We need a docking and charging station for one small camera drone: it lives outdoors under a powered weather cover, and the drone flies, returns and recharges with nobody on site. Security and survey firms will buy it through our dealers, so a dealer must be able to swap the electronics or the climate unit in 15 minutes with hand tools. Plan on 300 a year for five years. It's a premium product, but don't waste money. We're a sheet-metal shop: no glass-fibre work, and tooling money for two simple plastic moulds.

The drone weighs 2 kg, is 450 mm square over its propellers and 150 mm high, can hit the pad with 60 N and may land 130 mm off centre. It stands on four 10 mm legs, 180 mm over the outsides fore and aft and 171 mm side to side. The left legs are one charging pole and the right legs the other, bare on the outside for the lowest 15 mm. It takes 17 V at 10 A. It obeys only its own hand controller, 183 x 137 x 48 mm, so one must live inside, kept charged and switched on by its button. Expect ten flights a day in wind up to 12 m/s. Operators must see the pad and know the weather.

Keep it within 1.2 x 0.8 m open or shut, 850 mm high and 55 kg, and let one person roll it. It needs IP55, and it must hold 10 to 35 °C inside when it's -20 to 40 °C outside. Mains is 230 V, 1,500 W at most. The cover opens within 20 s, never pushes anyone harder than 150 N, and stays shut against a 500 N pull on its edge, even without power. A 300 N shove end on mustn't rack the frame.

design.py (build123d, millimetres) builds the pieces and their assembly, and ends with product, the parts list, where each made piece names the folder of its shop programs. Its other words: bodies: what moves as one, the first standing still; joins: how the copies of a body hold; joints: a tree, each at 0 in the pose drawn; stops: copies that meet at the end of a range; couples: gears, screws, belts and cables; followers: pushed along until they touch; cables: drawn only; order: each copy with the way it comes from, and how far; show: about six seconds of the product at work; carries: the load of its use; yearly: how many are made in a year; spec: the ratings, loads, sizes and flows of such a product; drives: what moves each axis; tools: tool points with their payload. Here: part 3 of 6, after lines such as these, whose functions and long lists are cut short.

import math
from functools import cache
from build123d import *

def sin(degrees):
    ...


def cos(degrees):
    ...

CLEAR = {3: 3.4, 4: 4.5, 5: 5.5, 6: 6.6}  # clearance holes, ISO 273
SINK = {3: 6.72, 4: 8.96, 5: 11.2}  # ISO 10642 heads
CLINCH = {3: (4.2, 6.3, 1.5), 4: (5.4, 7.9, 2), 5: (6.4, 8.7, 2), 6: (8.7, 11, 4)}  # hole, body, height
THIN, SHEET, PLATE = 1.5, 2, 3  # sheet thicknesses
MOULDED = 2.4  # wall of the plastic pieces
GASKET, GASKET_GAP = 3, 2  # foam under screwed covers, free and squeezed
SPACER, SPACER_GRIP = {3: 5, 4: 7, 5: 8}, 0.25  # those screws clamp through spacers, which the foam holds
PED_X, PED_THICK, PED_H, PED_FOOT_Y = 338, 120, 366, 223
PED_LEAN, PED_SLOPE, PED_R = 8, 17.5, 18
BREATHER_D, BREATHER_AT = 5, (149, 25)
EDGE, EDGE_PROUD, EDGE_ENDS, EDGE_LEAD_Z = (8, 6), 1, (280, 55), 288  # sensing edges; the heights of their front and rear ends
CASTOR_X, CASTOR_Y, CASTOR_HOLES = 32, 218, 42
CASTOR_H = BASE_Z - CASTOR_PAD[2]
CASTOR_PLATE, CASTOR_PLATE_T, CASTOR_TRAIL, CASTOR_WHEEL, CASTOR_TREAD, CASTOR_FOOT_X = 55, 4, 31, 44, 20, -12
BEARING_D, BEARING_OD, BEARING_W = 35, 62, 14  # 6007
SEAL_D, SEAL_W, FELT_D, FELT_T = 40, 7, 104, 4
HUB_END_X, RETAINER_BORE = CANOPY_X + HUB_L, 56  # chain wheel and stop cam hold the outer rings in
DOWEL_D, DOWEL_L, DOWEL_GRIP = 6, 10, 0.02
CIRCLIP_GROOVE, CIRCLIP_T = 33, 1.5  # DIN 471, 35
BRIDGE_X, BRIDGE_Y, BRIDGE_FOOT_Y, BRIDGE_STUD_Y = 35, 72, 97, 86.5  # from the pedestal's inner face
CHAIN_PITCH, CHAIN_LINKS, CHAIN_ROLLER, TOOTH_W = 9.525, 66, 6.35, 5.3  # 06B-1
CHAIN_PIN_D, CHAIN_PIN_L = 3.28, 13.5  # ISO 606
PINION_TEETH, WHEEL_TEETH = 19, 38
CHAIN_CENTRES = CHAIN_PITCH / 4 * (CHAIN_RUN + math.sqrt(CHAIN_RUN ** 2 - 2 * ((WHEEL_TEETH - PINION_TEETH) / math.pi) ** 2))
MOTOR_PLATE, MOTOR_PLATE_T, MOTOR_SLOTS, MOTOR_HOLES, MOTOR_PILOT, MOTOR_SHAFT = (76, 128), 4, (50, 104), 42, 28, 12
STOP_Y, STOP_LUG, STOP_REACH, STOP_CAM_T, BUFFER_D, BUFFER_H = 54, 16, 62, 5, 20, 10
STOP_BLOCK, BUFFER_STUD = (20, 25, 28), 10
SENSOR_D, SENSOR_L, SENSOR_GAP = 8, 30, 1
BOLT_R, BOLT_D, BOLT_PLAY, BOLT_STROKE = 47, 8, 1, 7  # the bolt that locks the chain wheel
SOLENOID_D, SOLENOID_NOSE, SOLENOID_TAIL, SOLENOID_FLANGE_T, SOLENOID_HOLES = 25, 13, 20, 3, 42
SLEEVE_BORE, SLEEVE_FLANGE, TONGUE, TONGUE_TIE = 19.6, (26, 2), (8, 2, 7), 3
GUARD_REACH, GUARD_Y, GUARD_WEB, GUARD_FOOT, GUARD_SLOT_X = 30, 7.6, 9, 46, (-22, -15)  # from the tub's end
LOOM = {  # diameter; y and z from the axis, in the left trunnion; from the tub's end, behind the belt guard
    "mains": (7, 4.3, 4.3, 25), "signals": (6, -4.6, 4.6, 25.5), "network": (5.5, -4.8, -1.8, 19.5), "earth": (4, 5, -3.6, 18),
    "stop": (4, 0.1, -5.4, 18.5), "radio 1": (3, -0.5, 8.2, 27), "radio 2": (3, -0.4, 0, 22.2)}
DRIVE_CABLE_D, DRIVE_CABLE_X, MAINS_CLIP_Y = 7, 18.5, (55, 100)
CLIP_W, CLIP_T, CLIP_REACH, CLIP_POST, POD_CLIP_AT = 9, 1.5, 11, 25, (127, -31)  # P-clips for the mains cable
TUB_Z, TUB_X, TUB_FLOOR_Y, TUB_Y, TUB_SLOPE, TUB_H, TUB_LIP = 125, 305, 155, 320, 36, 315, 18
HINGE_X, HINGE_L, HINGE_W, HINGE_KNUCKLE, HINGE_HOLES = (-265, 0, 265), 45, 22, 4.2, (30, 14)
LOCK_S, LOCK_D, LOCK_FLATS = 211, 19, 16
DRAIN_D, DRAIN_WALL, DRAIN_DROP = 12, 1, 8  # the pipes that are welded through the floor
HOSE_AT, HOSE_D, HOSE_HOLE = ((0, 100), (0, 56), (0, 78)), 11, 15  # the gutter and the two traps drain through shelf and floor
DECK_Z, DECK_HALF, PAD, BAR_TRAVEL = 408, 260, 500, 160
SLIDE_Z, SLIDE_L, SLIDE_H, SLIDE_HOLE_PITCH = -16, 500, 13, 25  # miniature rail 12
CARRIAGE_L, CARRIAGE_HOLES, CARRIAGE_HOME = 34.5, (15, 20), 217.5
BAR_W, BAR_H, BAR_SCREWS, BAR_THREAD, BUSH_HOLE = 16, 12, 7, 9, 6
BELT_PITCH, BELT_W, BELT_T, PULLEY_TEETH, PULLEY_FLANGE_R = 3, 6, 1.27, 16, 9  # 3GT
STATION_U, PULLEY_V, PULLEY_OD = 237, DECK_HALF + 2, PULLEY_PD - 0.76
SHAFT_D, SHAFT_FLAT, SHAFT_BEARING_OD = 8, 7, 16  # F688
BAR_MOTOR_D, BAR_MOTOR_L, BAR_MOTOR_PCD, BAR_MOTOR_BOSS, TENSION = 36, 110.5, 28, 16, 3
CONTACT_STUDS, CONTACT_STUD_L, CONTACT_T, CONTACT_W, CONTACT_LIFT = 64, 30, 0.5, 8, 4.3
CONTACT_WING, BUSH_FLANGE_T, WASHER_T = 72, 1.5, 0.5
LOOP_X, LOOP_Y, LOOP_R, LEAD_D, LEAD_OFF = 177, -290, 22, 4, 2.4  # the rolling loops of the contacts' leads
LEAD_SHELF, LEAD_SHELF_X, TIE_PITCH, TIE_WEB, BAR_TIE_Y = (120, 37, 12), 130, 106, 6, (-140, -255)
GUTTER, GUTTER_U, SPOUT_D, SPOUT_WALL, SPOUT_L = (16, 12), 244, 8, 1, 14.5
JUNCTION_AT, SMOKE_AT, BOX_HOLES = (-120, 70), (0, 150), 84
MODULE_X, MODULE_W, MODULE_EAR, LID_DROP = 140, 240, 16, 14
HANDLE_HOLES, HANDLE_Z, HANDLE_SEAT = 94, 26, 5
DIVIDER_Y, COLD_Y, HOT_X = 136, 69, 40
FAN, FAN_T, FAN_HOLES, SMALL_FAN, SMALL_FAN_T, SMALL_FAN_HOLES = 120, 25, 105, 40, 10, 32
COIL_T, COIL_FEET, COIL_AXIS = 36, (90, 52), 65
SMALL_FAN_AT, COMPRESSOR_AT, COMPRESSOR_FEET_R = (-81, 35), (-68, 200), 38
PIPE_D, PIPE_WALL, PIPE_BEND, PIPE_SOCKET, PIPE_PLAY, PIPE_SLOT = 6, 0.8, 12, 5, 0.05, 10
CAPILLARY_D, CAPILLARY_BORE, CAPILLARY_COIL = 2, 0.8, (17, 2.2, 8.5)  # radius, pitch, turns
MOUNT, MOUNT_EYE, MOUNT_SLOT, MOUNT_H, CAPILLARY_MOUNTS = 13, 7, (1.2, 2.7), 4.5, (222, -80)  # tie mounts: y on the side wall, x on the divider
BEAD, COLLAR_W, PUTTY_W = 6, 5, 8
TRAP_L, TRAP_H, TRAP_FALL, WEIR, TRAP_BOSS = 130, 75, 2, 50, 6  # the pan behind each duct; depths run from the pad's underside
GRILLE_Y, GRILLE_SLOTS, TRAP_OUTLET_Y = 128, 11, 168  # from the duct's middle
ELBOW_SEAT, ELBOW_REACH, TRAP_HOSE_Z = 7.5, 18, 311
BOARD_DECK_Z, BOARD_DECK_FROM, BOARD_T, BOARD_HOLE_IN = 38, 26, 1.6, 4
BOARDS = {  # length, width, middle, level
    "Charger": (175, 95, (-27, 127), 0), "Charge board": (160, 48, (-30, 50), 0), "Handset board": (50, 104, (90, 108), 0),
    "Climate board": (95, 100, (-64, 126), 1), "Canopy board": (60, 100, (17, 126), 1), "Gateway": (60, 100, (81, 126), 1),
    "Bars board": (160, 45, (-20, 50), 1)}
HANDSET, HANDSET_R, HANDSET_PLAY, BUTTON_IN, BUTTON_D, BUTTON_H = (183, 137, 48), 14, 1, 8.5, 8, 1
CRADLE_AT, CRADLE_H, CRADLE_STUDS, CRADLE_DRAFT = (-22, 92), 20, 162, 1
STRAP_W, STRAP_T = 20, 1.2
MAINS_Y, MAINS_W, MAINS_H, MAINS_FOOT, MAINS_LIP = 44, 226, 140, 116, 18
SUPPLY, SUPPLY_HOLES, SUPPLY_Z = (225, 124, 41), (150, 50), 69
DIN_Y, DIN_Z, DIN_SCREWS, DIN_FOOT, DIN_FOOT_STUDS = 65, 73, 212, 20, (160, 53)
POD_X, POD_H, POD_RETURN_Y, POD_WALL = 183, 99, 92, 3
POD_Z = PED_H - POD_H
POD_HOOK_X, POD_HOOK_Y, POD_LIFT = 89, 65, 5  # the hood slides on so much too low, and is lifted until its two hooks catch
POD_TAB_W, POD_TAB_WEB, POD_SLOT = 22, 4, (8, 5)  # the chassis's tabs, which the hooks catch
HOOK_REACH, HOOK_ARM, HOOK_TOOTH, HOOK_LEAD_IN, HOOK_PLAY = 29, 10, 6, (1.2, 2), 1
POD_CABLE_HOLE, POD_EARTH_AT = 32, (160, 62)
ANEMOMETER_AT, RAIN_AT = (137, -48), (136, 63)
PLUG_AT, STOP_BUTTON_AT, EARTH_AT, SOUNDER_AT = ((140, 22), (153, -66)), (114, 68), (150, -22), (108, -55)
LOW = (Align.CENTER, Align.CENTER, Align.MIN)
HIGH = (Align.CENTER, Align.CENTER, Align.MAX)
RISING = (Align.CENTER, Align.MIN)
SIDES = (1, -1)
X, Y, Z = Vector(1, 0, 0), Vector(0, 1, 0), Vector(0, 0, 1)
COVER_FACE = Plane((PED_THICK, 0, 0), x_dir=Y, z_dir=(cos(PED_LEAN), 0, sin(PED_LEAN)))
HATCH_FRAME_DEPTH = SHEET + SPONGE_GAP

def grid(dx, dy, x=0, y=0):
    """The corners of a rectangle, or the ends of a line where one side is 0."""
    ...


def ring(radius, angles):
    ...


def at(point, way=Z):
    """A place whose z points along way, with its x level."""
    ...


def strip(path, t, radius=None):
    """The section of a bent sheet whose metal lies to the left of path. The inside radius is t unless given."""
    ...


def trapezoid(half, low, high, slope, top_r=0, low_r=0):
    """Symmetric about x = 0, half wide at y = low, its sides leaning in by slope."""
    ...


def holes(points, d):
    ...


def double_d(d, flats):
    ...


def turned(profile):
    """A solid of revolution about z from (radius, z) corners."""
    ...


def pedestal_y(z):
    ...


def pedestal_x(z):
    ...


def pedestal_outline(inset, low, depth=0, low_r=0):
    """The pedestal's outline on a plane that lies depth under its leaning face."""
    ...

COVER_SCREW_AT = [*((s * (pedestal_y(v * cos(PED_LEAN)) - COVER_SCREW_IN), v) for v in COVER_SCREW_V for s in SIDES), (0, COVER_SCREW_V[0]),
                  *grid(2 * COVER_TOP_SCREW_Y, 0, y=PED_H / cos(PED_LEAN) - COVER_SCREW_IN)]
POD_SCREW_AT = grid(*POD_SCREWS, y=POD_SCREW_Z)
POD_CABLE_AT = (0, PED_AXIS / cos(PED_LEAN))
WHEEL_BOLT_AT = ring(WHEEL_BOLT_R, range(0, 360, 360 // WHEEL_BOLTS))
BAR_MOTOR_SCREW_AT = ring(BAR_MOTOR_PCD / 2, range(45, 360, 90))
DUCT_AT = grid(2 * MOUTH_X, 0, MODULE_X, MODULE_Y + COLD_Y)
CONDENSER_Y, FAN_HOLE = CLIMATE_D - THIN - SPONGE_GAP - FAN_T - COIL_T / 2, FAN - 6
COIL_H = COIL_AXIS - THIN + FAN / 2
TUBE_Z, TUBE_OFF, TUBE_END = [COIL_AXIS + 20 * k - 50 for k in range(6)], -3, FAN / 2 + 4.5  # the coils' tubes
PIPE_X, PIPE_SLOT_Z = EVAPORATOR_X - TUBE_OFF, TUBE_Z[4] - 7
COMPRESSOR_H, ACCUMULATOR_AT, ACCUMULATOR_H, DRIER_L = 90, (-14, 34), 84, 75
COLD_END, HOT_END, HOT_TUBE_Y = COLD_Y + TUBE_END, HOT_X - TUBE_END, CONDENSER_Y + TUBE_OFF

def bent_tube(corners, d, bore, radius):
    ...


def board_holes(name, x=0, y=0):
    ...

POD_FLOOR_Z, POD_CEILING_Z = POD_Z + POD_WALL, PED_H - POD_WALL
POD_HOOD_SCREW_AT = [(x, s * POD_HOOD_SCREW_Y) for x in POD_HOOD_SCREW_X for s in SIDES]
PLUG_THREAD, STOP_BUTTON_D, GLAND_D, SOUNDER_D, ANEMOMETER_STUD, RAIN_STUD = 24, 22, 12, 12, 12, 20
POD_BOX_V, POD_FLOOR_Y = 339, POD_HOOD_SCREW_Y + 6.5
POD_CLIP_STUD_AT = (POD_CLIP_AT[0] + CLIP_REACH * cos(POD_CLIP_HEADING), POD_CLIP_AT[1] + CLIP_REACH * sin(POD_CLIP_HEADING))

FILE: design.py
def make_pod_hood():
    """Bent from one sheet, whose edges stay square; it is open below, where the chassis closes it."""
    with BuildPart() as form:
        with BuildSketch(Plane.YZ.offset(POD_X)):
            add(trapezoid(pedestal_y(POD_Z), POD_Z, PED_H, PED_SLOPE, PED_R, PED_R))
        extrude(amount=-POD_X)
        split(bisect_by=COVER_FACE.offset(GASKET_GAP), keep=Keep.TOP)
    with BuildPart() as hood:
        add(Solid.thicken(Shell(form.faces().sort_by(Axis.X)[1:-1]), -POD_WALL))
        with Locations((POD_X, 0, POD_Z)):
            Box(2 * POD_X, 2 * POD_RETURN_Y, 4 * POD_WALL, mode=Mode.SUBTRACT)
        with BuildSketch(Plane.XY.offset(PED_H)):
            add(holes([ANEMOMETER_AT], ANEMOMETER_STUD + 0.3))
            add(holes([RAIN_AT], RAIN_STUD + 0.3))
        extrude(amount=-POD_WALL, mode=Mode.SUBTRACT)
        with BuildSketch(Plane.XY.offset(POD_Z)):
            add(holes(POD_HOOD_SCREW_AT, CLEAR[4]))
        extrude(amount=POD_WALL, mode=Mode.SUBTRACT)
    return hood.part


def make_pod_end():
    inset = POD_WALL + 0.05
    with BuildPart() as end:
        with BuildSketch():
            add(trapezoid(pedestal_y(POD_Z + inset) - inset / cos(PED_SLOPE), inset, POD_H - inset, PED_SLOPE, PED_R - inset, PED_R - inset))
        extrude(amount=POD_WALL)
    return end.part


@cache
def make_pod_hook():
    """Bonded under the hood's roof, which lies on y = 0; its tooth bears at x = 0, and holds the hood's top against the gasket."""
    (ramp, rise), throat = HOOK_LEAD_IN, POD_TAB_WEB + 2 * HOOK_PLAY
    arm = -POD_LIFT - SHEET - HOOK_PLAY
    with BuildPart() as hook:
        with BuildSketch() as outline:
            Polygon((throat, 0), (throat, arm), (0, arm), (0, -POD_LIFT), (-ramp, rise - POD_LIFT), (-HOOK_TOOTH, rise - POD_LIFT), (-HOOK_TOOTH, arm - HOOK_ARM),
                    (2 * throat, arm - HOOK_ARM), (HOOK_REACH, -POD_LIFT), (HOOK_REACH, 0), align=None)
            fillet(outline.vertices().group_by(Axis.Y)[1], HOOK_PLAY)
        extrude(amount=POD_WALL / 2, both=True)
    return hook.part


POD_SEAL_W = 6


def make_pod_seal():
    """The floor's edge presses into it as the hood slides home."""
    with BuildPart() as seal:
        with BuildSketch():
            Rectangle(2 * POD_FLOOR_Y, POD_SEAL_W, align=RISING)
        extrude(amount=GASKET)
    return seal.part


def make_pod_gasket():
    with BuildPart() as gasket:
        with BuildSketch():
            add(pedestal_outline(0.3, (POD_Z + 0.3) / cos(PED_LEAN), low_r=PED_R))
            add(holes(POD_SCREW_AT, SPACER[5] - SPACER_GRIP), mode=Mode.SUBTRACT)
            add(holes(COVER_SCREW_AT[-2:], SINK[3] + 0.3), mode=Mode.SUBTRACT)  # over the cover's top screws
            add(holes([POD_CABLE_AT], POD_CABLE_HOLE - 4), mode=Mode.SUBTRACT)  # keeps the cables off the metal's edge
        extrude(amount=GASKET)
    return gasket.part


def make_pod_chassis():
    """Back plate and floor; the floor carries the sockets, and the hood slides over both and hooks into the two tabs on top."""
    back = lambda z: (pedestal_x(z) + GASKET_GAP / cos(PED_LEAN), z)
    top, half, tab_z = PED_H - 14, POD_FLOOR_Y, POD_CEILING_Z - POD_LIFT
    with BuildPart() as chassis:
        with BuildSketch(Plane.XZ):
            add(strip([back(top), back(POD_FLOOR_Z), (POD_X - POD_WALL - GASKET_GAP, POD_FLOOR_Z)], SHEET))
        extrude(amount=half, both=True)
        with BuildSketch(*(Plane.XZ.offset(s * POD_HOOK_Y) for s in SIDES)):
            add(strip([(POD_HOOK_X + POD_TAB_WEB, tab_z), back(tab_z), back(top)], SHEET))
        extrude(amount=POD_TAB_W / 2, both=True)
        with BuildSketch(Plane.XY.offset(tab_z)):
            with Locations(*grid(0, 2 * POD_HOOK_Y, POD_HOOK_X - POD_SLOT[0] / 2)):
                RectangleRounded(*POD_SLOT, SHEET / 4)
        extrude(amount=-SHEET, mode=Mode.SUBTRACT)
        with BuildSketch(COVER_FACE.offset(GASKET_GAP)):
            add(holes(POD_SCREW_AT, CLEAR[5]))
            add(holes([POD_CABLE_AT], POD_CABLE_HOLE))
            add(holes(grid(BOX_HOLES, 0, y=POD_BOX_V), 3))
            with Locations(*grid(2 * half, 0, y=top / cos(PED_LEAN))):  # clears the hood's corners
                RegularPolygon(8, 4)
        extrude(amount=SHEET, mode=Mode.SUBTRACT)
        with BuildSketch(Plane.XY.offset(POD_FLOOR_Z)):
            add(holes(POD_HOOD_SCREW_AT, CLINCH[4][0]))
            add(holes(PLUG_AT, PLUG_THREAD + 0.3))
            add(holes([STOP_BUTTON_AT], STOP_BUTTON_D + 0.3))
            add(holes([EARTH_AT, SOUNDER_AT], GLAND_D + 0.3))
            add(holes([POD_EARTH_AT, POD_CLIP_STUD_AT], 4))
        extrude(amount=SHEET, mode=Mode.SUBTRACT)
    return chassis.part


# ---------------------------------------------------------------- standard parts

BUTTON = {3: (5.7, 1.65), 4: (7.6, 2.2), 5: (9.5, 2.75), 6: (10.5, 3.3)}  # ISO 7380 head
KEY = {3: 2, 4: 2.5, 5: 3, 6: 4}
NUT = {3: (5.5, 2.4), 4: (7, 3.2), 5: (8, 4.7), 6: (10, 5.2)}  # ISO 4032


def socket_screw(head, d, length, top, key, seat=0):
    with BuildPart() as screw:
        add(turned([(0, -length), (0.4 * d, -length), (d / 2, 0.1 * d - length), (d / 2, seat), *head, (0, top)]))
        with BuildSketch(Plane.XY.offset(top)):
            RegularPolygon(key / 2, 6, major_radius=False)
        extrude(amount=-0.35 * d, mode=Mode.SUBTRACT)
    return screw.part


@cache
def make_button_screw(d, length):
    across, high = BUTTON[d]
    return socket_screw([(across / 2, 0), (across / 2, 0.15 * high), (0.41 * across, 0.62 * high), (0.25 * across, high)], d, length, high, KEY[d])


@cache
def make_cap_screw(d, length):
    r = {2: 1.9, 3: 2.75, 4: 3.5, 6: 5}[d]
    return socket_screw([(r, 0), (r, 0.9 * d), (r - 0.1 * d, d)], d, length, d, {2: 1.5, 3: 2.5, 4: 3, 6: 5}[d])


@cache
def make_countersunk_screw(d, length):
    return socket_screw([(SINK[d] / 2, 0)], d, length, 0, KEY[d], (d - SINK[d]) / 2)


@cache
def make_set_screw(d, length):
    return socket_screw([], d, length, 0, d / 2)


@cache
def make_tapping_screw(length):
    with BuildPart() as screw:
        add(turned([(0, -length), (0.6, -length), (1.45, 1.5 - length), (1.45, 0), (2.8, 0), (2.8, 1.4), (1.8, 2.2), (0, 2.2)]))
        with BuildSketch(Plane.XY.offset(2.2)):
            Rectangle(3, 0.7)
            Rectangle(0.7, 3)
        extrude(amount=-1.2, mode=Mode.SUBTRACT)
    return screw.part


@cache
def make_hexagon_bolt(d, length):
    with BuildPart() as bolt:
        with BuildSketch():
            RegularPolygon(NUT[d][0] / 2, 6, major_radius=False)
        extrude(amount=2 * d / 3)
        Cylinder(d / 2, length, align=HIGH)
    return bolt.part


@cache
def make_nut(d, across=None, high=None):
    with BuildPart() as nut:
        with BuildSketch():
            RegularPolygon((across or NUT[d][0]) / 2, 6, major_radius=False)
            Circle(d / 2, mode=Mode.SUBTRACT)
        extrude(amount=high or NUT[d][1])
    return nut.part

@cache
def make_nylon_insert_nut(d):  # ISO 10511
    (across, metal), high = NUT[d], {3: 4, 4: 5, 5: 6.2, 6: 7}[d]
    with BuildPart() as nut:
        add(make_nut(d))
        add(turned([(d / 2, metal), (0.47 * across, metal), (0.4 * across, high), (d / 2, high)]))
    return nut.part


@cache
def make_clinch_nut(d):
    shank, body, high = CLINCH[d]
    return turned([(d / 2, -0.9), (shank / 2, -0.9), (shank / 2, 0), (body / 2, 0), (body / 2, high), (d / 2, high)])


@cache
def make_stud(d, length):
    return turned([(0, 0), (d / 2, 0), (d / 2, length - 0.1 * d), (0.4 * d, length), (0, length)])


def make_weld_stud():  # ISO 13918 PT
    return turned([(0, 0), (2.25, 0), (2.25, -0.8), (1.5, -0.8), (1.5, 0.3 - CONTACT_STUD_L), (1.2, -CONTACT_STUD_L), (0, -CONTACT_STUD_L)])


def make_dowel():  # ISO 2338
    r = DOWEL_D / 2
    return turned([(0, 0), (r - 0.3, 0), (r, 1), (r, DOWEL_L - 1), (r - 0.3, DOWEL_L), (0, DOWEL_L)])


@cache
def make_sleeve(bore, outside, length):
    return turned([(bore / 2, 0), (outside / 2, 0), (outside / 2, length), (bore / 2, length)])


def make_flanged_sleeve(bore, outside, length, flange, flange_t):
    """The flange stands on z = 0, the sleeve points down."""
    return turned([(bore / 2, -length), (outside / 2, -length), (outside / 2, 0), (flange / 2, 0), (flange / 2, flange_t), (bore / 2, flange_t)])


def make_hub_bearing_outer():
    r, w = BEARING_OD / 2, BEARING_W
    return turned([(26.7, 0), (r, 0), (r, w), (26.7, w), (26.7, w - 4), (28.2, w - 5.8), (28.2, 5.8), (26.7, 4)])


def make_hub_bearing_inner():
    """With its balls."""
    r, w = BEARING_D / 2, BEARING_W
    return turned([(r, 0), (21.9, 0), (21.9, 4), (26.7, 4.03), (28.18, 5.8), (28.18, w - 5.8), (26.7, w - 4.03), (21.9, w - 4), (21.9, w), (r, w)])


def make_shaft_bearing_outer():
    r = SHAFT_BEARING_OD / 2
    return turned([(6.5, -4), (r, -4), (r, 0), (9, 0), (9, 0.9), (6.5, 0.9), (6.5, -0.6), (7.02, -1.2), (7.02, -1.8), (6.5, -2.4)])


def make_shaft_bearing_inner():
    """With its balls."""
    r = SHAFT_D / 2
    return turned([(r, -4), (5.2, -4), (5.2, -2.3), (6.5, -2.38), (7, -1.8), (7, -1.2), (6.5, -0.62), (5.2, -0.7), (5.2, 1), (r, 1)])


def make_circlip():  # DIN 471, 35 x 1.5
    with BuildPart() as clip:
        with BuildSketch():
            with Locations((0, 0.8)):
                Circle(CIRCLIP_GROOVE / 2 + 3.1)
            with Locations(*grid(10, 0, y=-18)):
                RectangleRounded(5, 7, 1.5)
                Circle(1.25, mode=Mode.SUBTRACT)
            Circle(CIRCLIP_GROOVE / 2, mode=Mode.SUBTRACT)
            Rectangle(5, 30, align=(Align.CENTER, Align.MAX), mode=Mode.SUBTRACT)
        extrude(amount=CIRCLIP_T)
    return clip.part


def make_shaft_nut():  # KM6
    with BuildPart() as nut:
        add(turned([(15, 0), (22.5, 0), (22.5, 5), (19, 7), (15, 7)]))
        with PolarLocations(22.5, 4):
            Box(4, 5, 14, mode=Mode.SUBTRACT)
    return nut.part


def make_lip_seal():
    shaft, seat = SEAL_D / 2, (BEARING_OD + 0.15) / 2
    return turned([(shaft + 1.5, 0), (seat, 0), (seat, SEAL_W), (seat - 2, SEAL_W), (seat - 2, 2), (shaft + 3, 2), (shaft + 3, 6), (shaft - 0.2, 6), (shaft - 0.2, 5)])


def make_grommet(hole, sheet):
    r = hole / 2
    return turned([(r - 2, -2), (r + 2, -2), (r + 2, 0), (r, 0), (r, sheet), (r + 0.8, sheet), (r, sheet + 1.2), (r - 2, sheet + 1.2)])


def make_breather():
    r = BREATHER_D / 2
    return turned([(0, -1), (r + 0.5, -1), (r + 1, -0.5), (r + 1, 0), (r, 0), (r, SHEET), (r + 0.6, SHEET), (r - 0.3, SHEET + 1.5), (0, SHEET + 1.5)])


def make_drain():
    """Pushed over a pipe's end. Water opens the slit of its bill, which keeps out air, dust and insects."""
    r = DRAIN_D / 2
    with BuildPart() as drain:
        add(turned([(0, -10), (3.5, -10), (r + 1.5, 0), (r + 1.5, 6), (r - 0.1, 6), (r - 0.1, 0), (r - DRAIN_WALL, 0), (2.5, -9), (0, -9)]))
        Box(5, 0.3, 10, align=HIGH, mode=Mode.SUBTRACT)
    return drain.part


GUTTER_Z = DECK_Z - PLATE - GUTTER[1]
HOSE_TOP, HOSE_KNEE, HOSE_END = GUTTER_Z - 2, GUTTER_Z - 27, TUB_Z - 5
HOSE_WAY = [(0, GUTTER_U, HOSE_TOP), (0, GUTTER_U, HOSE_KNEE), (*HOSE_AT[0], HOSE_KNEE - GUTTER_U + HOSE_AT[0][1]), (*HOSE_AT[0], HOSE_END)]
ELBOW_Z = DECK_Z - PLATE - TRAP_H - TRAP_BOSS - ELBOW_SEAT
ELBOW_AT = [Plane((x, y + TRAP_OUTLET_Y, ELBOW_Z), x_dir=(u - x, v - y - TRAP_OUTLET_Y, 0), z_dir=Z).location for (x, y), (u, v) in zip(DUCT_AT, HOSE_AT[1:])]


def hose(corners):
    return bent_tube(corners, HOSE_D, SPOUT_D - 0.1, 3 * HOSE_D)


def make_hose():
    return hose(HOSE_WAY)


def make_trap_hose(k):
    """Falls all the way from a trap's elbow, over the air conditioner and down between the modules."""
    return hose([*((ELBOW_AT[k] * Pos(x, 0)).position for x in (ELBOW_REACH - 10, ELBOW_REACH + 10)), (*HOSE_AT[k + 1], TRAP_HOSE_Z), (*HOSE_AT[k + 1], HOSE_END)])


def make_elbow():
    """Its collar meets the trap's boss, and its stem ends under the trap's floor."""
    bore = SPOUT_D - 2 * SPOUT_WALL
    with BuildPart() as elbow:
        add(bent_tube([(0, 0, ELBOW_SEAT + TRAP_BOSS + 2), (0, 0, 0), (ELBOW_REACH, 0, 0)], SPOUT_D, bore, 5))
        with Locations((0, 0, ELBOW_SEAT - 1.5)):
            add(make_sleeve(bore + 1, SPOUT_D + 3, 1.5))
    return elbow.part


def make_handle():
    with BuildPart() as handle:
        with BuildSketch(Plane.XZ):
            add(trapezoid(HANDLE_HOLES / 2 + 9, 0, 30, 0, 10))
            add(trapezoid(HANDLE_HOLES / 2 - 9, 0, 22, 0, 6), mode=Mode.SUBTRACT)
        extrude(amount=8, both=True)
        with Locations(*[(x, y, 30) for x, y in grid(HANDLE_HOLES, 0)]):
            CounterBoreHole(CLEAR[4] / 2, 4.25, 30 - HANDLE_SEAT)
    return handle.part


LUG_T, LUG_REACH, LUG_H, LOCK_WASHER_T, CONTACT_LUG_L = 0.8, 8.5, 10, 0.6, 14
CONTACT_LUG_SEAT = BUSH_FLANGE_T + WASHER_T + NUT[3][1]  # behind the bar


def make_earth_lug():
    with BuildPart() as lug:
        with BuildSketch():
            Circle(4)
            Rectangle(LUG_REACH, 4, align=(Align.MIN, Align.CENTER))
            Circle(2.15, mode=Mode.SUBTRACT)
        extrude(amount=LUG_T)
        with Locations((LUG_REACH, 0)):
            Cylinder(2.4, LUG_H, align=LOW)
    return lug.part


def make_contact_lug():
    with BuildPart() as lug:
        with BuildSketch():
            Circle(3.3)
            Rectangle(CONTACT_LUG_L - 2, 3.6, align=(Align.MIN, Align.CENTER))
            Circle(1.6, mode=Mode.SUBTRACT)
        extrude(amount=LUG_T)
        with Locations(at((CONTACT_LUG_L, 0, LEAD_OFF - CONTACT_LUG_SEAT), X)):
            Cylinder(2.2, 8, align=HIGH)
    return lug.part


def cable_tie(*bundle):
    """Closed round these corners with its tail cut off; the head lies between the first two."""
    first, second = Vector(bundle[0]), Vector(bundle[1])
    with BuildPart() as tie:
        with BuildSketch():
            Polygon(*bundle, align=None)
            offset(amount=1)
            Polygon(*bundle, align=None, mode=Mode.SUBTRACT)
        extrude(amount=1.25, both=True)
        with Locations(Plane((first + second) / 2, x_dir=second - first, z_dir=Z) * Pos(0, -2)):
            Box(4, 3, 4.5)
    return tie.part


def make_bar_tie():
    w, h, lead = BAR_W / 2, BAR_H / 2, BAR_W / 2 + LEAD_OFF + LEAD_D / 2
    return cable_tie((lead, 1.2), (w, h), (-w, h), (-w, -h), (w, -h), (lead, -1.2))


def make_shelf_tie():
    w = TIE_WEB / 2
    return cable_tie((-w, -SHEET), (w, -SHEET), (w, 2.2), (1.2, LEAD_D), (-1.2, LEAD_D), (-w, 2.2))


def make_hose_tie():
    return cable_tie(*ring(HOSE_D / 2, range(0, 360, 30)))


def girth(circles, head):
    """The corners of a tie drawn tight round these (x, y, radius), with its head toward this angle."""
    corners = []
    for a in range(head - 15, head + 345, 30):
        x, y, r = max(circles, key=lambda c: c[0] * cos(a) + c[1] * sin(a) + c[2])
        corners.append((x + r * cos(a), y + r * sin(a)))
    return dict.fromkeys(corners)


TONGUE_CORNERS = [(x, y, 0) for x, y in grid(*TONGUE[:2], y=SLEEVE_BORE / 2 + 0.1 + TONGUE[1] / 2)]
DRIVE_LANE = (SLEEVE_BORE - DRIVE_CABLE_D) / 2  # the drive's cable lies against its tongue


def make_loom_tie():
    return cable_tie(*girth([*TONGUE_CORNERS, *((-y, z, d / 2) for d, y, z, _ in LOOM.values())], 270))


def make_drive_cable_tie():
    return cable_tie(*girth([*TONGUE_CORNERS, *((drop, DRIVE_LANE, DRIVE_CABLE_D / 2) for drop in (1, 4))], 90))


def make_loom_guard_tie():
    """Goes round the guard's web and through the slot nearer the tub's end."""
    guard = [(-GUARD_REACH, -GUARD_WEB, 0), (THIN - GUARD_REACH, -GUARD_WEB, 0), (2 * THIN - GUARD_REACH, GUARD_Y - THIN, 2 * THIN + 0.1), (GUARD_SLOT_X[1] - 1, GUARD_Y + THIN, 0)]
    return cable_tie(*girth([*guard, *((-x, -y, d / 2) for d, y, _, x in LOOM.values())], 0))


def make_drive_guard_tie():
    web = [(x, y, 0) for x in (GUARD_SLOT_X[0] + 1, GUARD_SLOT_X[1] - 1) for y in (GUARD_Y, GUARD_Y + THIN)]
    return cable_tie(*girth([*web, (-DRIVE_CABLE_X, GUARD_Y - DRIVE_CABLE_D / 2, DRIVE_CABLE_D / 2)], 270))


def make_tie_mount():
    low, high = MOUNT_SLOT
    with BuildPart() as mount:
        Box(MOUNT, MOUNT, low, align=LOW)
        Box(MOUNT_EYE, MOUNT_EYE, MOUNT_H, align=LOW)
        with Locations((0, 0, low)):
            Box(3, MOUNT_EYE, high - low, align=LOW, mode=Mode.SUBTRACT)
    return mount.part


def make_capillary_tie(turns):
    """Holds so many turns of the capillary, side by side, on a mount."""
    r = CAPILLARY_D / 2
    eye = [(s * MOUNT_EYE / 2, z, 0) for s in SIDES for z in (MOUNT_SLOT[1], MOUNT_H)]
    return cable_tie(*girth([*eye, *((x, MOUNT_H + r, r + 0.05) for x, _ in grid((turns - 1) * CAPILLARY_COIL[1], 0))], 90))


CLIP_H = LOOM["mains"][0] / 2 + CLIP_T  # its cable's height over the seat


def make_cable_clip():  # DIN 3016
    """Its cable runs along y, over the origin."""
    with BuildPart() as clip:
        with BuildSketch(Plane.XZ):
            Rectangle(CLIP_REACH + CLIP_W / 2, CLIP_T, align=Align.MIN)
            with Locations((0, CLIP_H)):
                Circle(CLIP_H)
                Circle(CLIP_H - CLIP_T, mode=Mode.SUBTRACT)
        extrude(amount=CLIP_W / 2, both=True)
        with Locations((CLIP_REACH, 0, CLIP_T)):
            Hole(2.15)
    return clip.part


def make_clip_post():
    return make_nut(4, high=CLIP_POST)


def make_strap():
    """Its eyelets lie under the cradle's nuts, and its halves close over the hand controller."""
    half = [(CRADLE_STUDS / 2 + 6, MOULDED), (CRADLE_STUDS / 2 - 7, MOULDED), (HANDSET[1] / 2, MOULDED + HANDSET[2])]
    with BuildPart() as strap:
        with BuildSketch(Plane.YZ):
            add(strip([*((-y, z) for y, z in half), *half[::-1]], STRAP_T, 3))
        extrude(amount=STRAP_W / 2, both=True)
        with Locations(*grid(0, CRADLE_STUDS)):
            Hole(CLEAR[3] / 2)
    return strap.part


def make_lock_washer():  # DIN 6797 A, 4.3
    with BuildPart() as washer:
        with BuildSketch():
            Circle(4)
            Circle(2.15, mode=Mode.SUBTRACT)
            with PolarLocations(4, 8):
                Rectangle(1.6, 1, mode=Mode.SUBTRACT)
        extrude(amount=LOCK_WASHER_T)
    return washer.part


def make_buffer():
    return turned([(0, -BUFFER_STUD), (3, -BUFFER_STUD), (3, 0), (BUFFER_D / 2, 0), (BUFFER_D / 2, BUFFER_H - 1), (BUFFER_D / 2 - 1, BUFFER_H), (0, BUFFER_H)])


# ---------------------------------------------------------------- bought units: canopy drive

def pitch_radius(teeth):
    return CHAIN_PITCH / 2 / sin(180 / teeth)


CHAIN_LEAN = math.degrees(math.asin((pitch_radius(PINION_TEETH) - pitch_radius(WHEEL_TEETH)) / CHAIN_CENTRES))
CHAIN_SPAN = CHAIN_CENTRES * cos(CHAIN_LEAN) / CHAIN_PITCH  # in links
PINION_PHASE = 90 - CHAIN_LEAN
WHEEL_PHASE = PINION_PHASE + CHAIN_SPAN * 360 / WHEEL_TEETH
SLIP_HUB_D, SLIP_HUB_SEAT, KEY_W, KEY_TOP, PINION_SCREW_Z = 45, 35, 4, 7.5, 16
MOTOR_REACH = PED_X + BRIDGE_X + PLATE + MOTOR_PLATE_T - HUB_END_X
GEARBOX, WORM_DROP, MOTOR_D, MOTOR_L = (76, 76, 50), 22, 52, 110


def sprocket_outline(teeth, phase):
    r = pitch_radius(teeth)
    with BuildSketch() as outline:
        Circle(r + 2)
        with PolarLocations(r, teeth, phase):
            Circle(CHAIN_ROLLER / 2 + 0.1, mode=Mode.SUBTRACT)
            Polygon((-1.6, -2.8), (2.6, -4.4), (2.6, 4.4), (-1.6, 2.8), align=None, mode=Mode.SUBTRACT)
    return outline.sketch


def make_chain_wheel():
    with BuildPart() as wheel:
        with BuildSketch():
            add(sprocket_outline(WHEEL_TEETH, WHEEL_PHASE))
            Circle(RETAINER_BORE / 2, mode=Mode.SUBTRACT)
            add(holes([(y, x) for x, y in WHEEL_BOLT_AT], CLEAR[5]), mode=Mode.SUBTRACT)
            add(holes([(0, BOLT_R)], BOLT_D + BOLT_PLAY), mode=Mode.SUBTRACT)  # takes the bolt when the canopy is shut
        extrude(amount=TOOTH_W)
    return wheel.part


def make_pinion():
    with BuildPart() as pinion:
        with BuildSketch():
            add(sprocket_outline(PINION_TEETH, PINION_PHASE))
            Circle(SLIP_HUB_SEAT / 2, mode=Mode.SUBTRACT)
        extrude(amount=TOOTH_W)
    return pinion.part


def make_slip_hub():
    """Disc springs clamp the pinion between two linings. It slips at 13 N m, which is 26 at the canopy and 74 N at its edge; the driver's limit is the same."""
    r, seat, bore = SLIP_HUB_D / 2, SLIP_HUB_SEAT / 2, MOTOR_SHAFT / 2
    with BuildPart() as hub:
        add(turned([(bore, -9.5), (r - 3, -9.5), (r - 3, -5), (r - 1.5, -5), (r - 1.5, -3), (r, -3), (r, 0), (seat, 0), (seat, TOOTH_W),
                    (r, TOOTH_W), (r, 11), (r - 2.5, 11), (r - 2.5, 23.5), (bore, 23.5)]))
        Box(KEY_TOP + 0.3, KEY_W, 50, align=(Align.MIN, Align.CENTER, Align.CENTER), mode=Mode.SUBTRACT)
        with Locations(at((r, 0, PINION_SCREW_Z), X)):
            Hole(2.5, r - KEY_TOP)
    return hub.part


def chain_pins():
    small, large, wrap = pitch_radius(PINION_TEETH), pitch_radius(WHEEL_TEETH), WHEEL_TEETH * (0.5 - CHAIN_LEAN / 180)
    far = Vector(CHAIN_CENTRES, 0)
    spoke = lambda r, angle: Vector(r * cos(angle), r * sin(angle))
    for link in range(CHAIN_LINKS):
        if link < CHAIN_SPAN:
            yield spoke(small, PINION_PHASE) + spoke(link * CHAIN_PITCH, -CHAIN_LEAN)
        elif link < CHAIN_SPAN + wrap:
            yield far + spoke(large, WHEEL_PHASE - link * 360 / WHEEL_TEETH)
        elif link < 2 * CHAIN_SPAN + wrap:
            yield far + spoke(large, -PINION_PHASE) - spoke((link - CHAIN_SPAN - wrap) * CHAIN_PITCH, CHAIN_LEAN)
        else:
            yield spoke(small, -PINION_PHASE - (link - 2 * CHAIN_SPAN - wrap) * 360 / PINION_TEETH)


def make_chain():
    pins = list(chain_pins())
    with BuildPart() as chain:
        with BuildSketch(Plane.XY.offset(-5.4), Plane.XY.offset(2.9)):  # the two rows of plates
            add(holes(pins, 8.26))
            with Locations(*[Location((p + q) / 2, math.degrees(math.atan2(q.Y - p.Y, q.X - p.X))) for p, q in zip(pins, pins[1:] + pins[:1])]):
                Rectangle(CHAIN_PITCH, 6.6)
        extrude(amount=2.5)
        with Locations(*pins):
            Cylinder(CHAIN_ROLLER / 2, 6)
            Cylinder(CHAIN_PIN_D / 2, CHAIN_PIN_L)
    return chain.part


def make_canopy_motor():
    """Worm gearbox with its face on z = 0; the motor and its encoder point to -x."""
    with BuildPart() as motor:
        with BuildSketch():
            RectangleRounded(*GEARBOX[:2], 10)
        extrude(amount=-GEARBOX[2])
        Cylinder(MOTOR_PILOT / 2, 3, align=LOW)
        with Locations(at((8 - GEARBOX[0] / 2, -WORM_DROP, -MOTOR_D / 2 - 0.5), -X)):
            Cylinder(MOTOR_D / 2, MOTOR_L - 10, align=LOW)
            Cylinder(MOTOR_D / 2 - 5, MOTOR_L + 8, align=LOW)
        with Locations(*grid(MOTOR_HOLES, MOTOR_HOLES)):
            Hole(2.5, 10)
        Hole(MOTOR_SHAFT / 2 + 0.05, 20)
    return motor.part


def make_canopy_motor_shaft():
    with BuildPart() as shaft:
        add(turned([(0, -20), (MOTOR_SHAFT / 2, -20), (MOTOR_SHAFT / 2, MOTOR_REACH - 0.5), (MOTOR_SHAFT / 2 - 0.5, MOTOR_REACH), (0, MOTOR_REACH)]))
        with Locations((0, 0, MOTOR_REACH - 11)):
            Box(KEY_W, KEY_TOP, 18, align=(Align.CENTER, Align.MIN, Align.CENTER))
    return shaft.part


PLUNGER_D, PLUNGER_L = 14, 10


def make_bolt_solenoid():
    """Its flange lies on z = 0, and its nose passes through the bridge to guide the bolt close to the chain wheel, clear of the chain's pins."""
    with BuildPart() as solenoid:
        with BuildSketch():
            SlotOverall(SOLENOID_HOLES + 12, SOLENOID_D + 1, rotation=90)
            add(holes(grid(0, SOLENOID_HOLES), CLEAR[4]), mode=Mode.SUBTRACT)
        extrude(amount=SOLENOID_FLANGE_T)
        r = SOLENOID_D / 2
        add(turned([(0, -SOLENOID_NOSE), (r - 1, -SOLENOID_NOSE), (r, 1 - SOLENOID_NOSE), (r, SOLENOID_TAIL), (0, SOLENOID_TAIL)]))
        Hole(BOLT_D / 2 + 0.05)
        Cylinder(PLUNGER_D / 2 + 0.1, PLUNGER_L + BOLT_STROKE, align=LOW, mode=Mode.SUBTRACT)
    return solenoid.part


def make_canopy_bolt():
    """A spring shoots it and the coil draws it, so the shut canopy stays locked without power. Its knob, behind the cover, frees it by hand."""
    r, tip, knob = BOLT_D / 2, HUB_END_X - PED_X - BRIDGE_X - PLATE, SOLENOID_TAIL + 2
    return turned([(0, tip), (r - 1, tip), (r, tip + 1), (r, 0), (PLUNGER_D / 2, 0), (PLUNGER_D / 2, PLUNGER_L), (r, PLUNGER_L), (r, knob), (7, knob), (7, knob + 3), (0, knob + 3)])


def make_sensing_edge():
    """Follows the pedestal's outline wherever the canopy's end scissors past it, and narrows the gap there to 3. A touch of 15 N turns the canopy back."""
    (depth, width), (front, rear), top = EDGE, EDGE_ENDS, PED_H + EDGE_PROUD
    y = lambda z: pedestal_y(z) + EDGE_PROUD / cos(PED_SLOPE)
    with BuildPart() as edge:
        with BuildSketch(Plane.YZ):
            add(strip([(y(rear), rear), (y(top), top), (-y(top), top), (-y(front), front)], depth, PED_R + EDGE_PROUD - depth))
        extrude(amount=width / 2, both=True)
    return edge.part


def make_proximity_switch():
    """Its face lies on z = 0 and looks up."""
    return turned([(0, 0), (3.2, 0), (SENSOR_D / 2, -0.8), (SENSOR_D / 2, 2 - SENSOR_L), (2.5, -SENSOR_L), (0, -SENSOR_L)])


# ---------------------------------------------------------------- bought units: bar drives

def slide_section(play):
    w, waist, h = 6 + play, 5 + play, 8 + play
    with BuildSketch() as section:
        Polygon((0, -play), (w, -play), (w, 3.6), (waist, 4.6), (waist, 5.4), (w, 6.4), (w, h), (0, h), align=None)
        mirror(about=Plane.YZ)
    return section.sketch


def make_slide_rail():
    with BuildPart() as rail:
        with BuildSketch(Plane.YZ):
            add(slide_section(0))
        extrude(amount=SLIDE_L / 2, both=True)
        with Locations((0, 0, 8)):
            with GridLocations(SLIDE_HOLE_PITCH, 1, SLIDE_L // SLIDE_HOLE_PITCH, 1):
                CounterBoreHole(1.75, 3, 4.5)
    return rail.part


def make_carriage():
    with BuildPart() as carriage:
        with Locations((0, 0, 3)):
            Box(21.7, 27, SLIDE_H - 3, align=LOW)
            Box(CARRIAGE_L, 26, SLIDE_H - 3.5, align=LOW)  # end caps
        with BuildSketch(Plane.YZ):
            add(slide_section(0.05))
        extrude(amount=CARRIAGE_L, both=True, mode=Mode.SUBTRACT)
        with Locations(*[(x, y, SLIDE_H) for x, y in grid(*CARRIAGE_HOLES)]):
            Hole(1.5, 3.5)
    return carriage.part


def make_bar_motor():
    r = BAR_MOTOR_D / 2
    with BuildPart() as motor:
        add(turned([(0, -BAR_MOTOR_L), (r - 2, -BAR_MOTOR_L), (r - 2, -96.5), (r - 0.2, -96.5), (r - 0.2, -39.5), (r, -39.5), (r, 0), (BAR_MOTOR_BOSS / 2, 0), (BAR_MOTOR_BOSS / 2, 2.5), (0, 2.5)]))
        with Locations(*BAR_MOTOR_SCREW_AT):
            Hole(1.5, 7)
        Hole(SHAFT_D / 2 + 0.05, 12)
    return motor.part


def make_bar_motor_shaft():
    with BuildPart() as shaft:
        add(turned([(0, -12), (SHAFT_D / 2, -12), (SHAFT_D / 2, 19.6), (SHAFT_D / 2 - 0.4, 20), (0, 20)]))
        with Locations((0, SHAFT_FLAT - SHAFT_D / 2, 20)):
            Box(SHAFT_D, SHAFT_D, 15, align=(Align.CENTER, Align.MIN, Align.MAX), mode=Mode.SUBTRACT)
    return shaft.part


PULLEY_SCREW_Z = 12.5


def toothed_wheel(bore, length):
    r = PULLEY_FLANGE_R
    with BuildPart() as wheel:
        add(turned([(bore / 2, 0), (r, 0), (r, 1), (PULLEY_OD / 2, 1), (PULLEY_OD / 2, 8), (r, 8), (r, length), (bore / 2, length)]))
        with BuildSketch(Plane.XY.offset(1)):
            with PolarLocations(PULLEY_OD / 2 - 0.25, PULLEY_TEETH):
                Circle(0.9)
        extrude(amount=7, mode=Mode.SUBTRACT)
    return wheel.part


def make_pulley():
    with BuildPart() as pulley:
        add(toothed_wheel(SHAFT_D, 16))
        with Locations(at((0, PULLEY_FLANGE_R, PULLEY_SCREW_Z), Y)):
            Hole(1.5, PULLEY_FLANGE_R)
    return pulley.part


IDLER_L = 11.5


def make_idler():
    return toothed_wheel(8.1, 9)


def make_idler_axle():
    return turned([(2.55, 0), (5, 0), (5, 1.9), (4, 1.9), (4, 11.1), (4.7, 11.1), (4.7, IDLER_L), (2.55, IDLER_L)])


def make_belt():  # drawn without its teeth
    with BuildPart() as belt:
        with BuildSketch():
            SlotCenterToCenter(2 * STATION_U, PULLEY_OD + 2 * BELT_T)
            SlotCenterToCenter(2 * STATION_U, PULLEY_OD, mode=Mode.SUBTRACT)
        extrude(amount=BELT_W / 2, both=True)
    return belt.part


# ---------------------------------------------------------------- bought units: castors, hinges, lock

CASTOR_TOP = CASTOR_H - CASTOR_PLATE_T
CASTOR_AXLE = at((CASTOR_TRAIL, 0, CASTOR_WHEEL / 2), Y)


def make_castor_plate():
    with BuildPart() as plate:
        with BuildSketch(Plane.XY.offset(CASTOR_TOP)):
            RectangleRounded(CASTOR_PLATE, CASTOR_PLATE, 4)
            add(holes(grid(CASTOR_HOLES, CASTOR_HOLES), CLEAR[6]), mode=Mode.SUBTRACT)
        extrude(amount=CASTOR_PLATE_T)
        add(turned([(0, 54), (9, 54), (9, 56), (6, 56), (6, 61), (21, 61), (21, CASTOR_TOP), (0, CASTOR_TOP)]))  # ball race and king pin
    return plate.part


def make_castor_body():
    with BuildPart() as body:
        with BuildSketch(Plane.XZ):  # the fork
            Polygon((0, 18), (20, 18), (26, 11), (38, 11), (40, 30), (35, 51), (28, 56), (0, 56), align=None)
            fillet(vertices().filter_by(lambda v: v.X > 1), 5)
        extrude(amount=19, both=True)
        with Locations((CASTOR_FOOT_X, 0)):  # the housing of the levelling foot
            add(turned([(0, 18), (24, 18), (27, 22), (27, 30), (24.5, 36), (24, 54), (22, 56), (0, 56)]))
        add(turned([(0, 56), (18, 56), (21, 58), (21, 61), (0, 61)]))  # lower race
        with Locations(CASTOR_AXLE):
            Cylinder(CASTOR_WHEEL / 2 + 1.5, CASTOR_TREAD + 2, mode=Mode.SUBTRACT)
            Cylinder(3, 42)
        with Locations((CASTOR_FOOT_X - 16, 0, 43)):  # window for the thumb wheel
            Box(30, 60, 14, mode=Mode.SUBTRACT)
        with Locations((CASTOR_FOOT_X, 0, 43)):
            Cylinder(19.5, 14, mode=Mode.SUBTRACT)
            Cylinder(6, 50, align=HIGH, mode=Mode.SUBTRACT)
        add(turned([(0, 53.9), (9.1, 53.9), (9.1, 56.05), (6.05, 56.05), (6.05, 62), (0, 62)]), mode=Mode.SUBTRACT)
    return body.part


def make_castor_wheel():
    r, w = CASTOR_WHEEL / 2, CASTOR_TREAD / 2
    return turned([(3.05, -w - 0.9), (6, -w - 0.9), (6, -w), (r - 2, -w), (r, 2 - w), (r, w - 2), (r - 2, w), (6, w), (6, w + 0.9), (3.05, w + 0.9)])


def make_castor_foot():
    return turned([(0, 0), (20, 0), (20, 16), (18, 17.5), (6, 17.5), (6, 49), (0, 49)])


def make_castor_thumb_wheel():
    with BuildPart() as wheel:
        with BuildSketch(Plane.XY.offset(36)):
            Circle(19)
            Circle(6, mode=Mode.SUBTRACT)
            with PolarLocations(20, 12):
                Circle(3, mode=Mode.SUBTRACT)
        extrude(amount=13)
    return wheel.part


def hinge_leaf(side, knuckles):
    """Drawn open flat, the pin along x."""
    pitch, r = HINGE_L / 3, HINGE_KNUCKLE / 2
    with BuildPart() as leaf:
        with BuildSketch():
            with Locations((0, side * (HINGE_W / 2 + r + 0.2) / 2)):
                RectangleRounded(HINGE_L, HINGE_W / 2 - r - 0.2, 0.8)
            with Locations(*[(k * pitch, side * r) for k in knuckles]):
                Rectangle(pitch - 0.2, 2 * r)
            add(holes(grid(HINGE_HOLES[0], 0, y=side * HINGE_HOLES[1] / 2), 3.3), mode=Mode.SUBTRACT)
        extrude(amount=1)
        with Locations(*[at((k * pitch, 0, r), X) for k in knuckles]):
            Cylinder(r, pitch - 0.2)
        with Locations(at((0, 0, r), X)):
            Cylinder(1.1 if side < 0 else 1.13, HINGE_L - 0.2, mode=Mode.ADD if side < 0 else Mode.SUBTRACT)
    return leaf.part


def make_fixed_leaf():
    return hinge_leaf(-1, (-1, 1))


def make_moving_leaf():
    return hinge_leaf(1, (0,))


LOCK_L, LOCK_CAM = 14, 30


def make_lock_barrel():
    with BuildPart() as barrel:
        with BuildSketch():
            add(double_d(LOCK_D, LOCK_FLATS))
        extrude(amount=-LOCK_L)
        add(turned([(0, 0), (12.5, 0), (12.5, 1.5), (11, 3), (0, 3)]))
        Hole(6.55)
    return barrel.part


def make_lock_cam():
    """The plug with its cranked cam, which points to +x when locked."""
    grip = HATCH_FRAME_DEPTH + SHEET
    with BuildPart() as cam:
        with BuildSketch(Plane.XZ):
            add(strip([(LOCK_CAM, -grip), (16, -grip), (14.5, -LOCK_L - 0.1), (-8, -LOCK_L - 0.1)], 3, 0.5))
        extrude(amount=9, both=True)
        with BuildSketch(Plane.YZ.offset(14)):  # ramps that draw the hatch onto its gasket
            Polygon((2, -grip), (9, -grip - 2.3), (9, -grip), align=None)
            mirror(about=Plane.YZ)
        extrude(amount=LOCK_CAM, mode=Mode.SUBTRACT)
        with Locations((0, 0, 2.6)):
            Cylinder(6.5, LOCK_L + 3, align=HIGH)
            Box(7.8, 2.3, 20, mode=Mode.SUBTRACT)
    return cam.part


# ---------------------------------------------------------------- bought units: air conditioner

def make_fan_frame(size, depth, pitch, hole):
    with BuildPart() as frame:
        with BuildSketch():
            RectangleRounded(size, size, size / 16)
            Circle(size / 2 - 2, mode=Mode.SUBTRACT)
            add(holes(grid(pitch, pitch), hole), mode=Mode.SUBTRACT)
        extrude(amount=depth)
        with BuildSketch():  # struts and motor
            Rectangle(size - 2, size / 25)
            Rectangle(size / 25, size - 2)
            Circle(size / 6)
        extrude(amount=depth / 8)
        Cylinder(size / 10, 0.7 * depth, align=LOW)
    return frame.part


def make_fan_rotor(size, depth):
    with BuildPart() as rotor:
        with Locations((0, 0, 0.55 * depth)):
            Cylinder(size / 6, 0.7 * depth)
            with PolarLocations(0.29 * size, 7):
                Box(0.29 * size, 0.15 * size, 1.2, rotation=(35, 0, 0))
        Cylinder(size / 10 + 0.05, 0.7 * depth, align=LOW, mode=Mode.SUBTRACT)
    return rotor.part


COIL_MIDDLE = COIL_AXIS - THIN
COIL_SCREW_AT = grid(FAN_HOLES, FAN_HOLES, y=COIL_MIDDLE)


def coil(side, sockets):
    """Finned tube coil on a foot; a fan is screwed to the shroud on its +y face."""
    with BuildPart() as finned:
        with BuildSketch():
            with Locations((0, COIL_T / 2)):
                Rectangle(FAN, COIL_T / 2 + COIL_FEET[1] / 2 + 7, align=(Align.CENTER, Align.MAX))
            add(holes(grid(COIL_FEET[0], 0, y=-COIL_FEET[1] / 2), CLEAR[4]), mode=Mode.SUBTRACT)
            add(holes([(0, -COIL_FEET[1] / 2)], 8), mode=Mode.SUBTRACT)  # drain
        extrude(amount=THIN)
        with Locations((0, TUBE_OFF, 0)):
            with GridLocations(FAN / 20 - 0.05, 1, 21, 1):
                Box(1, COIL_T - 6, COIL_H, align=LOW)
        with Locations(*[at((0, TUBE_OFF, z - THIN), X) for z in TUBE_Z]):
            Cylinder(4, 2 * TUBE_END)
        for tube, d in sockets.items():
            with Locations(at((side * TUBE_END, TUBE_OFF, TUBE_Z[tube] - THIN), X * side)):
                Hole((d + PIPE_PLAY) / 2, PIPE_SOCKET)
        with BuildSketch(Plane.XZ.offset(-COIL_T / 2)):
            Rectangle(FAN, COIL_H, align=RISING)
            add(holes([(0, COIL_MIDDLE)], FAN_HOLE), mode=Mode.SUBTRACT)
            add(holes(COIL_SCREW_AT, 4), mode=Mode.SUBTRACT)
        extrude(amount=6)
    return finned.part


def make_evaporator():
    return coil(1, {5: PIPE_D, 4: CAPILLARY_D})


def make_condenser():
    return coil(-1, {5: PIPE_D, 0: PIPE_D})


def make_drier():
    """Its inlet stands in the condenser's socket; the circuit is evacuated and charged through the capped valve on its side."""
    r = PIPE_D / 2
    with BuildPart() as drier:
        add(turned([(0, -PIPE_SOCKET), (r, -PIPE_SOCKET), (r, 8), (8, 14), (8, DRIER_L - 14), (2, DRIER_L - 6), (2, DRIER_L), (0, DRIER_L)]))
        with Locations(at((0, 0, 22), Y)):
            add(turned([(0, 0), (r, 0), (r, 28), (5, 28), (5, 40), (0, 40)]))
        with Locations((0, 0, DRIER_L)):
            Hole((CAPILLARY_D + PIPE_PLAY) / 2, PIPE_SOCKET)
    return drier.part


CAPILLARY_Z = TUBE_Z[4] - CAPILLARY_COIL[1] * CAPILLARY_COIL[2]  # its level run

def make_capillary():
    """1.2 m long, most of it in a close coil that climbs to the evaporator's inlet. Its run and its coil are tied to mounts."""
    (radius, pitch, turns), off = CAPILLARY_COIL, MOUNT_H + CAPILLARY_D / 2
    wall_x, front_y = THIN + off - MODULE_W / 2, DIVIDER_Y + THIN + off
    middle = Vector(PIPE_X - radius, front_y + radius, CAPILLARY_Z)
    start = Vector(HOT_END - DRIER_L + PIPE_SOCKET, HOT_TUBE_Y, TUBE_Z[0])
    with BuildPart() as capillary:
        with BuildLine():
            FilletPolyline(start, (wall_x, start.Y, start.Z), (wall_x, start.Y, middle.Z), (wall_x, front_y, middle.Z), (middle.X - radius, front_y, middle.Z), middle - X * radius, radius=8)
            for k in range(int(2 * turns)):
                side = X * radius * (-1) ** k
                ThreePointArc(*(middle + way + Z * pitch * (k + step) / 2 for way, step in ((-side, 0), (Z.cross(side), 0.5), (side, 1))))
            Line((PIPE_X, middle.Y, TUBE_Z[4]), (PIPE_X, COLD_END - PIPE_SOCKET, TUBE_Z[4]))
        with BuildSketch(Plane(start, z_dir=-X)):
            Circle(CAPILLARY_D / 2)
            Circle(CAPILLARY_BORE / 2, mode=Mode.SUBTRACT)
        sweep()
    return capillary.part


def make_coil_putty():
    """Butyl, pressed round every turn of the capillary's coil beside its tie: it stops the coil nodding, and damps it."""
    (radius, pitch, turns), r = CAPILLARY_COIL, CAPILLARY_D / 2
    stack = pitch * turns + CAPILLARY_D
    with BuildPart() as putty:
        with Locations((-MOUNT / 2, 0)):
            Box(PUTTY_W, MOUNT_H + radius - 2, stack + 6, align=(Align.MAX, Align.MIN, Align.CENTER))
        with Locations((0, MOUNT_H + r + radius, -stack / 2)):
            add(make_sleeve(2 * (radius - r), 2 * (radius + r), stack), mode=Mode.SUBTRACT)
    return putty.part


def make_heater():
    with BuildPart() as heater:
        with BuildSketch():
            with Locations((6, 0)):
                Rectangle(28, 100)
            add(holes(grid(0, 60, 14), CLEAR[4]), mode=Mode.SUBTRACT)
        extrude(amount=THIN)
        Box(16, FAN, COIL_H, align=LOW)
        with BuildSketch(Plane.YZ):
            with Locations((0, COIL_MIDDLE)):
                with GridLocations(1, 11, 1, 10):
                    Rectangle(96, 8)
        extrude(amount=8, both=True, mode=Mode.SUBTRACT)
    return heater.part


def make_compressor():
    feet = ring(COMPRESSOR_FEET_R, (60, 180, 300))
    with BuildPart() as compressor:
        add(turned([(0, 6), (24, 6), (28, 10), (28, 80), (22, 88), (0, COMPRESSOR_H)]))
        with BuildSketch(Plane.XY.offset(5)):
            Polygon(*feet, align=None)
        extrude(amount=2)
        with Locations(*feet):  # rubber mounts
            Cylinder(7, 8, align=LOW)
            Hole(CLEAR[4] / 2, 8)
        with Locations((*ACCUMULATOR_AT, ACCUMULATOR_H)):
            Cylinder(12, 56, align=HIGH)
        with Locations((0, 0, COMPRESSOR_H), (*ACCUMULATOR_AT, ACCUMULATOR_H)):  # discharge and suction
            Hole((PIPE_D + PIPE_PLAY) / 2, PIPE_SOCKET)
        with Locations((-14, -30, 30)):  # inverter
            Box(36, 16, 50, align=LOW)
    return compressor.part


# ---------------------------------------------------------------- bought units: electrics and sensors

def module_base(name):
    with BuildSketch() as base:
        Rectangle(*BOARDS[name][:2])
        add(holes(board_holes(name), 3.2), mode=Mode.SUBTRACT)
    return base.sketch


def make_charger():
    with BuildPart() as charger:
        extrude(module_base("Charger"), BOARD_T)
        Box(140, 76, 8, align=LOW)
        with GridLocations(9, 1, 16, 1):  # fins, along the fans' air
            Box(2, 76, 26, align=LOW)
    return charger.part


def make_gateway():
    with BuildPart() as gateway:
        extrude(module_base("Gateway"), BOARD_T)
        Box(56, 80, 22, align=LOW)
    return gateway.part


def make_supply():
    length, width, height = SUPPLY
    with BuildPart() as supply:
        Box(length, width, height, align=LOW)
        with Locations((length / 2, 0, height)):  # the step with the terminals
            Box(34, width, 26, mode=Mode.SUBTRACT)
        with Locations((length / 2 - 9, 0, height - 13)):
            with GridLocations(1, 9.5, 1, 10):
                Box(15, 1.5, 8, align=LOW)
        with BuildSketch(Plane.XY.offset(height)):  # fan grille and vents
            with Locations((38 - length / 2, 0)):
                for r in (30, 22, 14):
                    Circle(r)
                    Circle(r - 4, mode=Mode.SUBTRACT)
            with Locations((30, 0)):
                with GridLocations(10, 1, 10, 1):
                    Rectangle(4, 90)
        extrude(amount=-1, mode=Mode.SUBTRACT)
        with Locations(*grid(*SUPPLY_HOLES)):
            Hole(2, 4)
    return supply.part


DIN_H = 7.5


def make_din_rail():  # IEC 60715, 35 x 7.5
    with BuildPart() as rail:
        with BuildSketch(Plane.YZ):
            add(strip([(-17.5, DIN_H - 1), (-13.5, DIN_H - 1), (-13.5, 0), (13.5, 0), (13.5, DIN_H - 1), (17.5, DIN_H - 1)], 1, 0.4))
        extrude(amount=MAINS_W / 2, both=True)
        with Locations(*grid(DIN_SCREWS, 0)):
            Hole(CLEAR[4] / 2)
    return rail.part


WIRE_ENTRY = 25  # from the rail's back
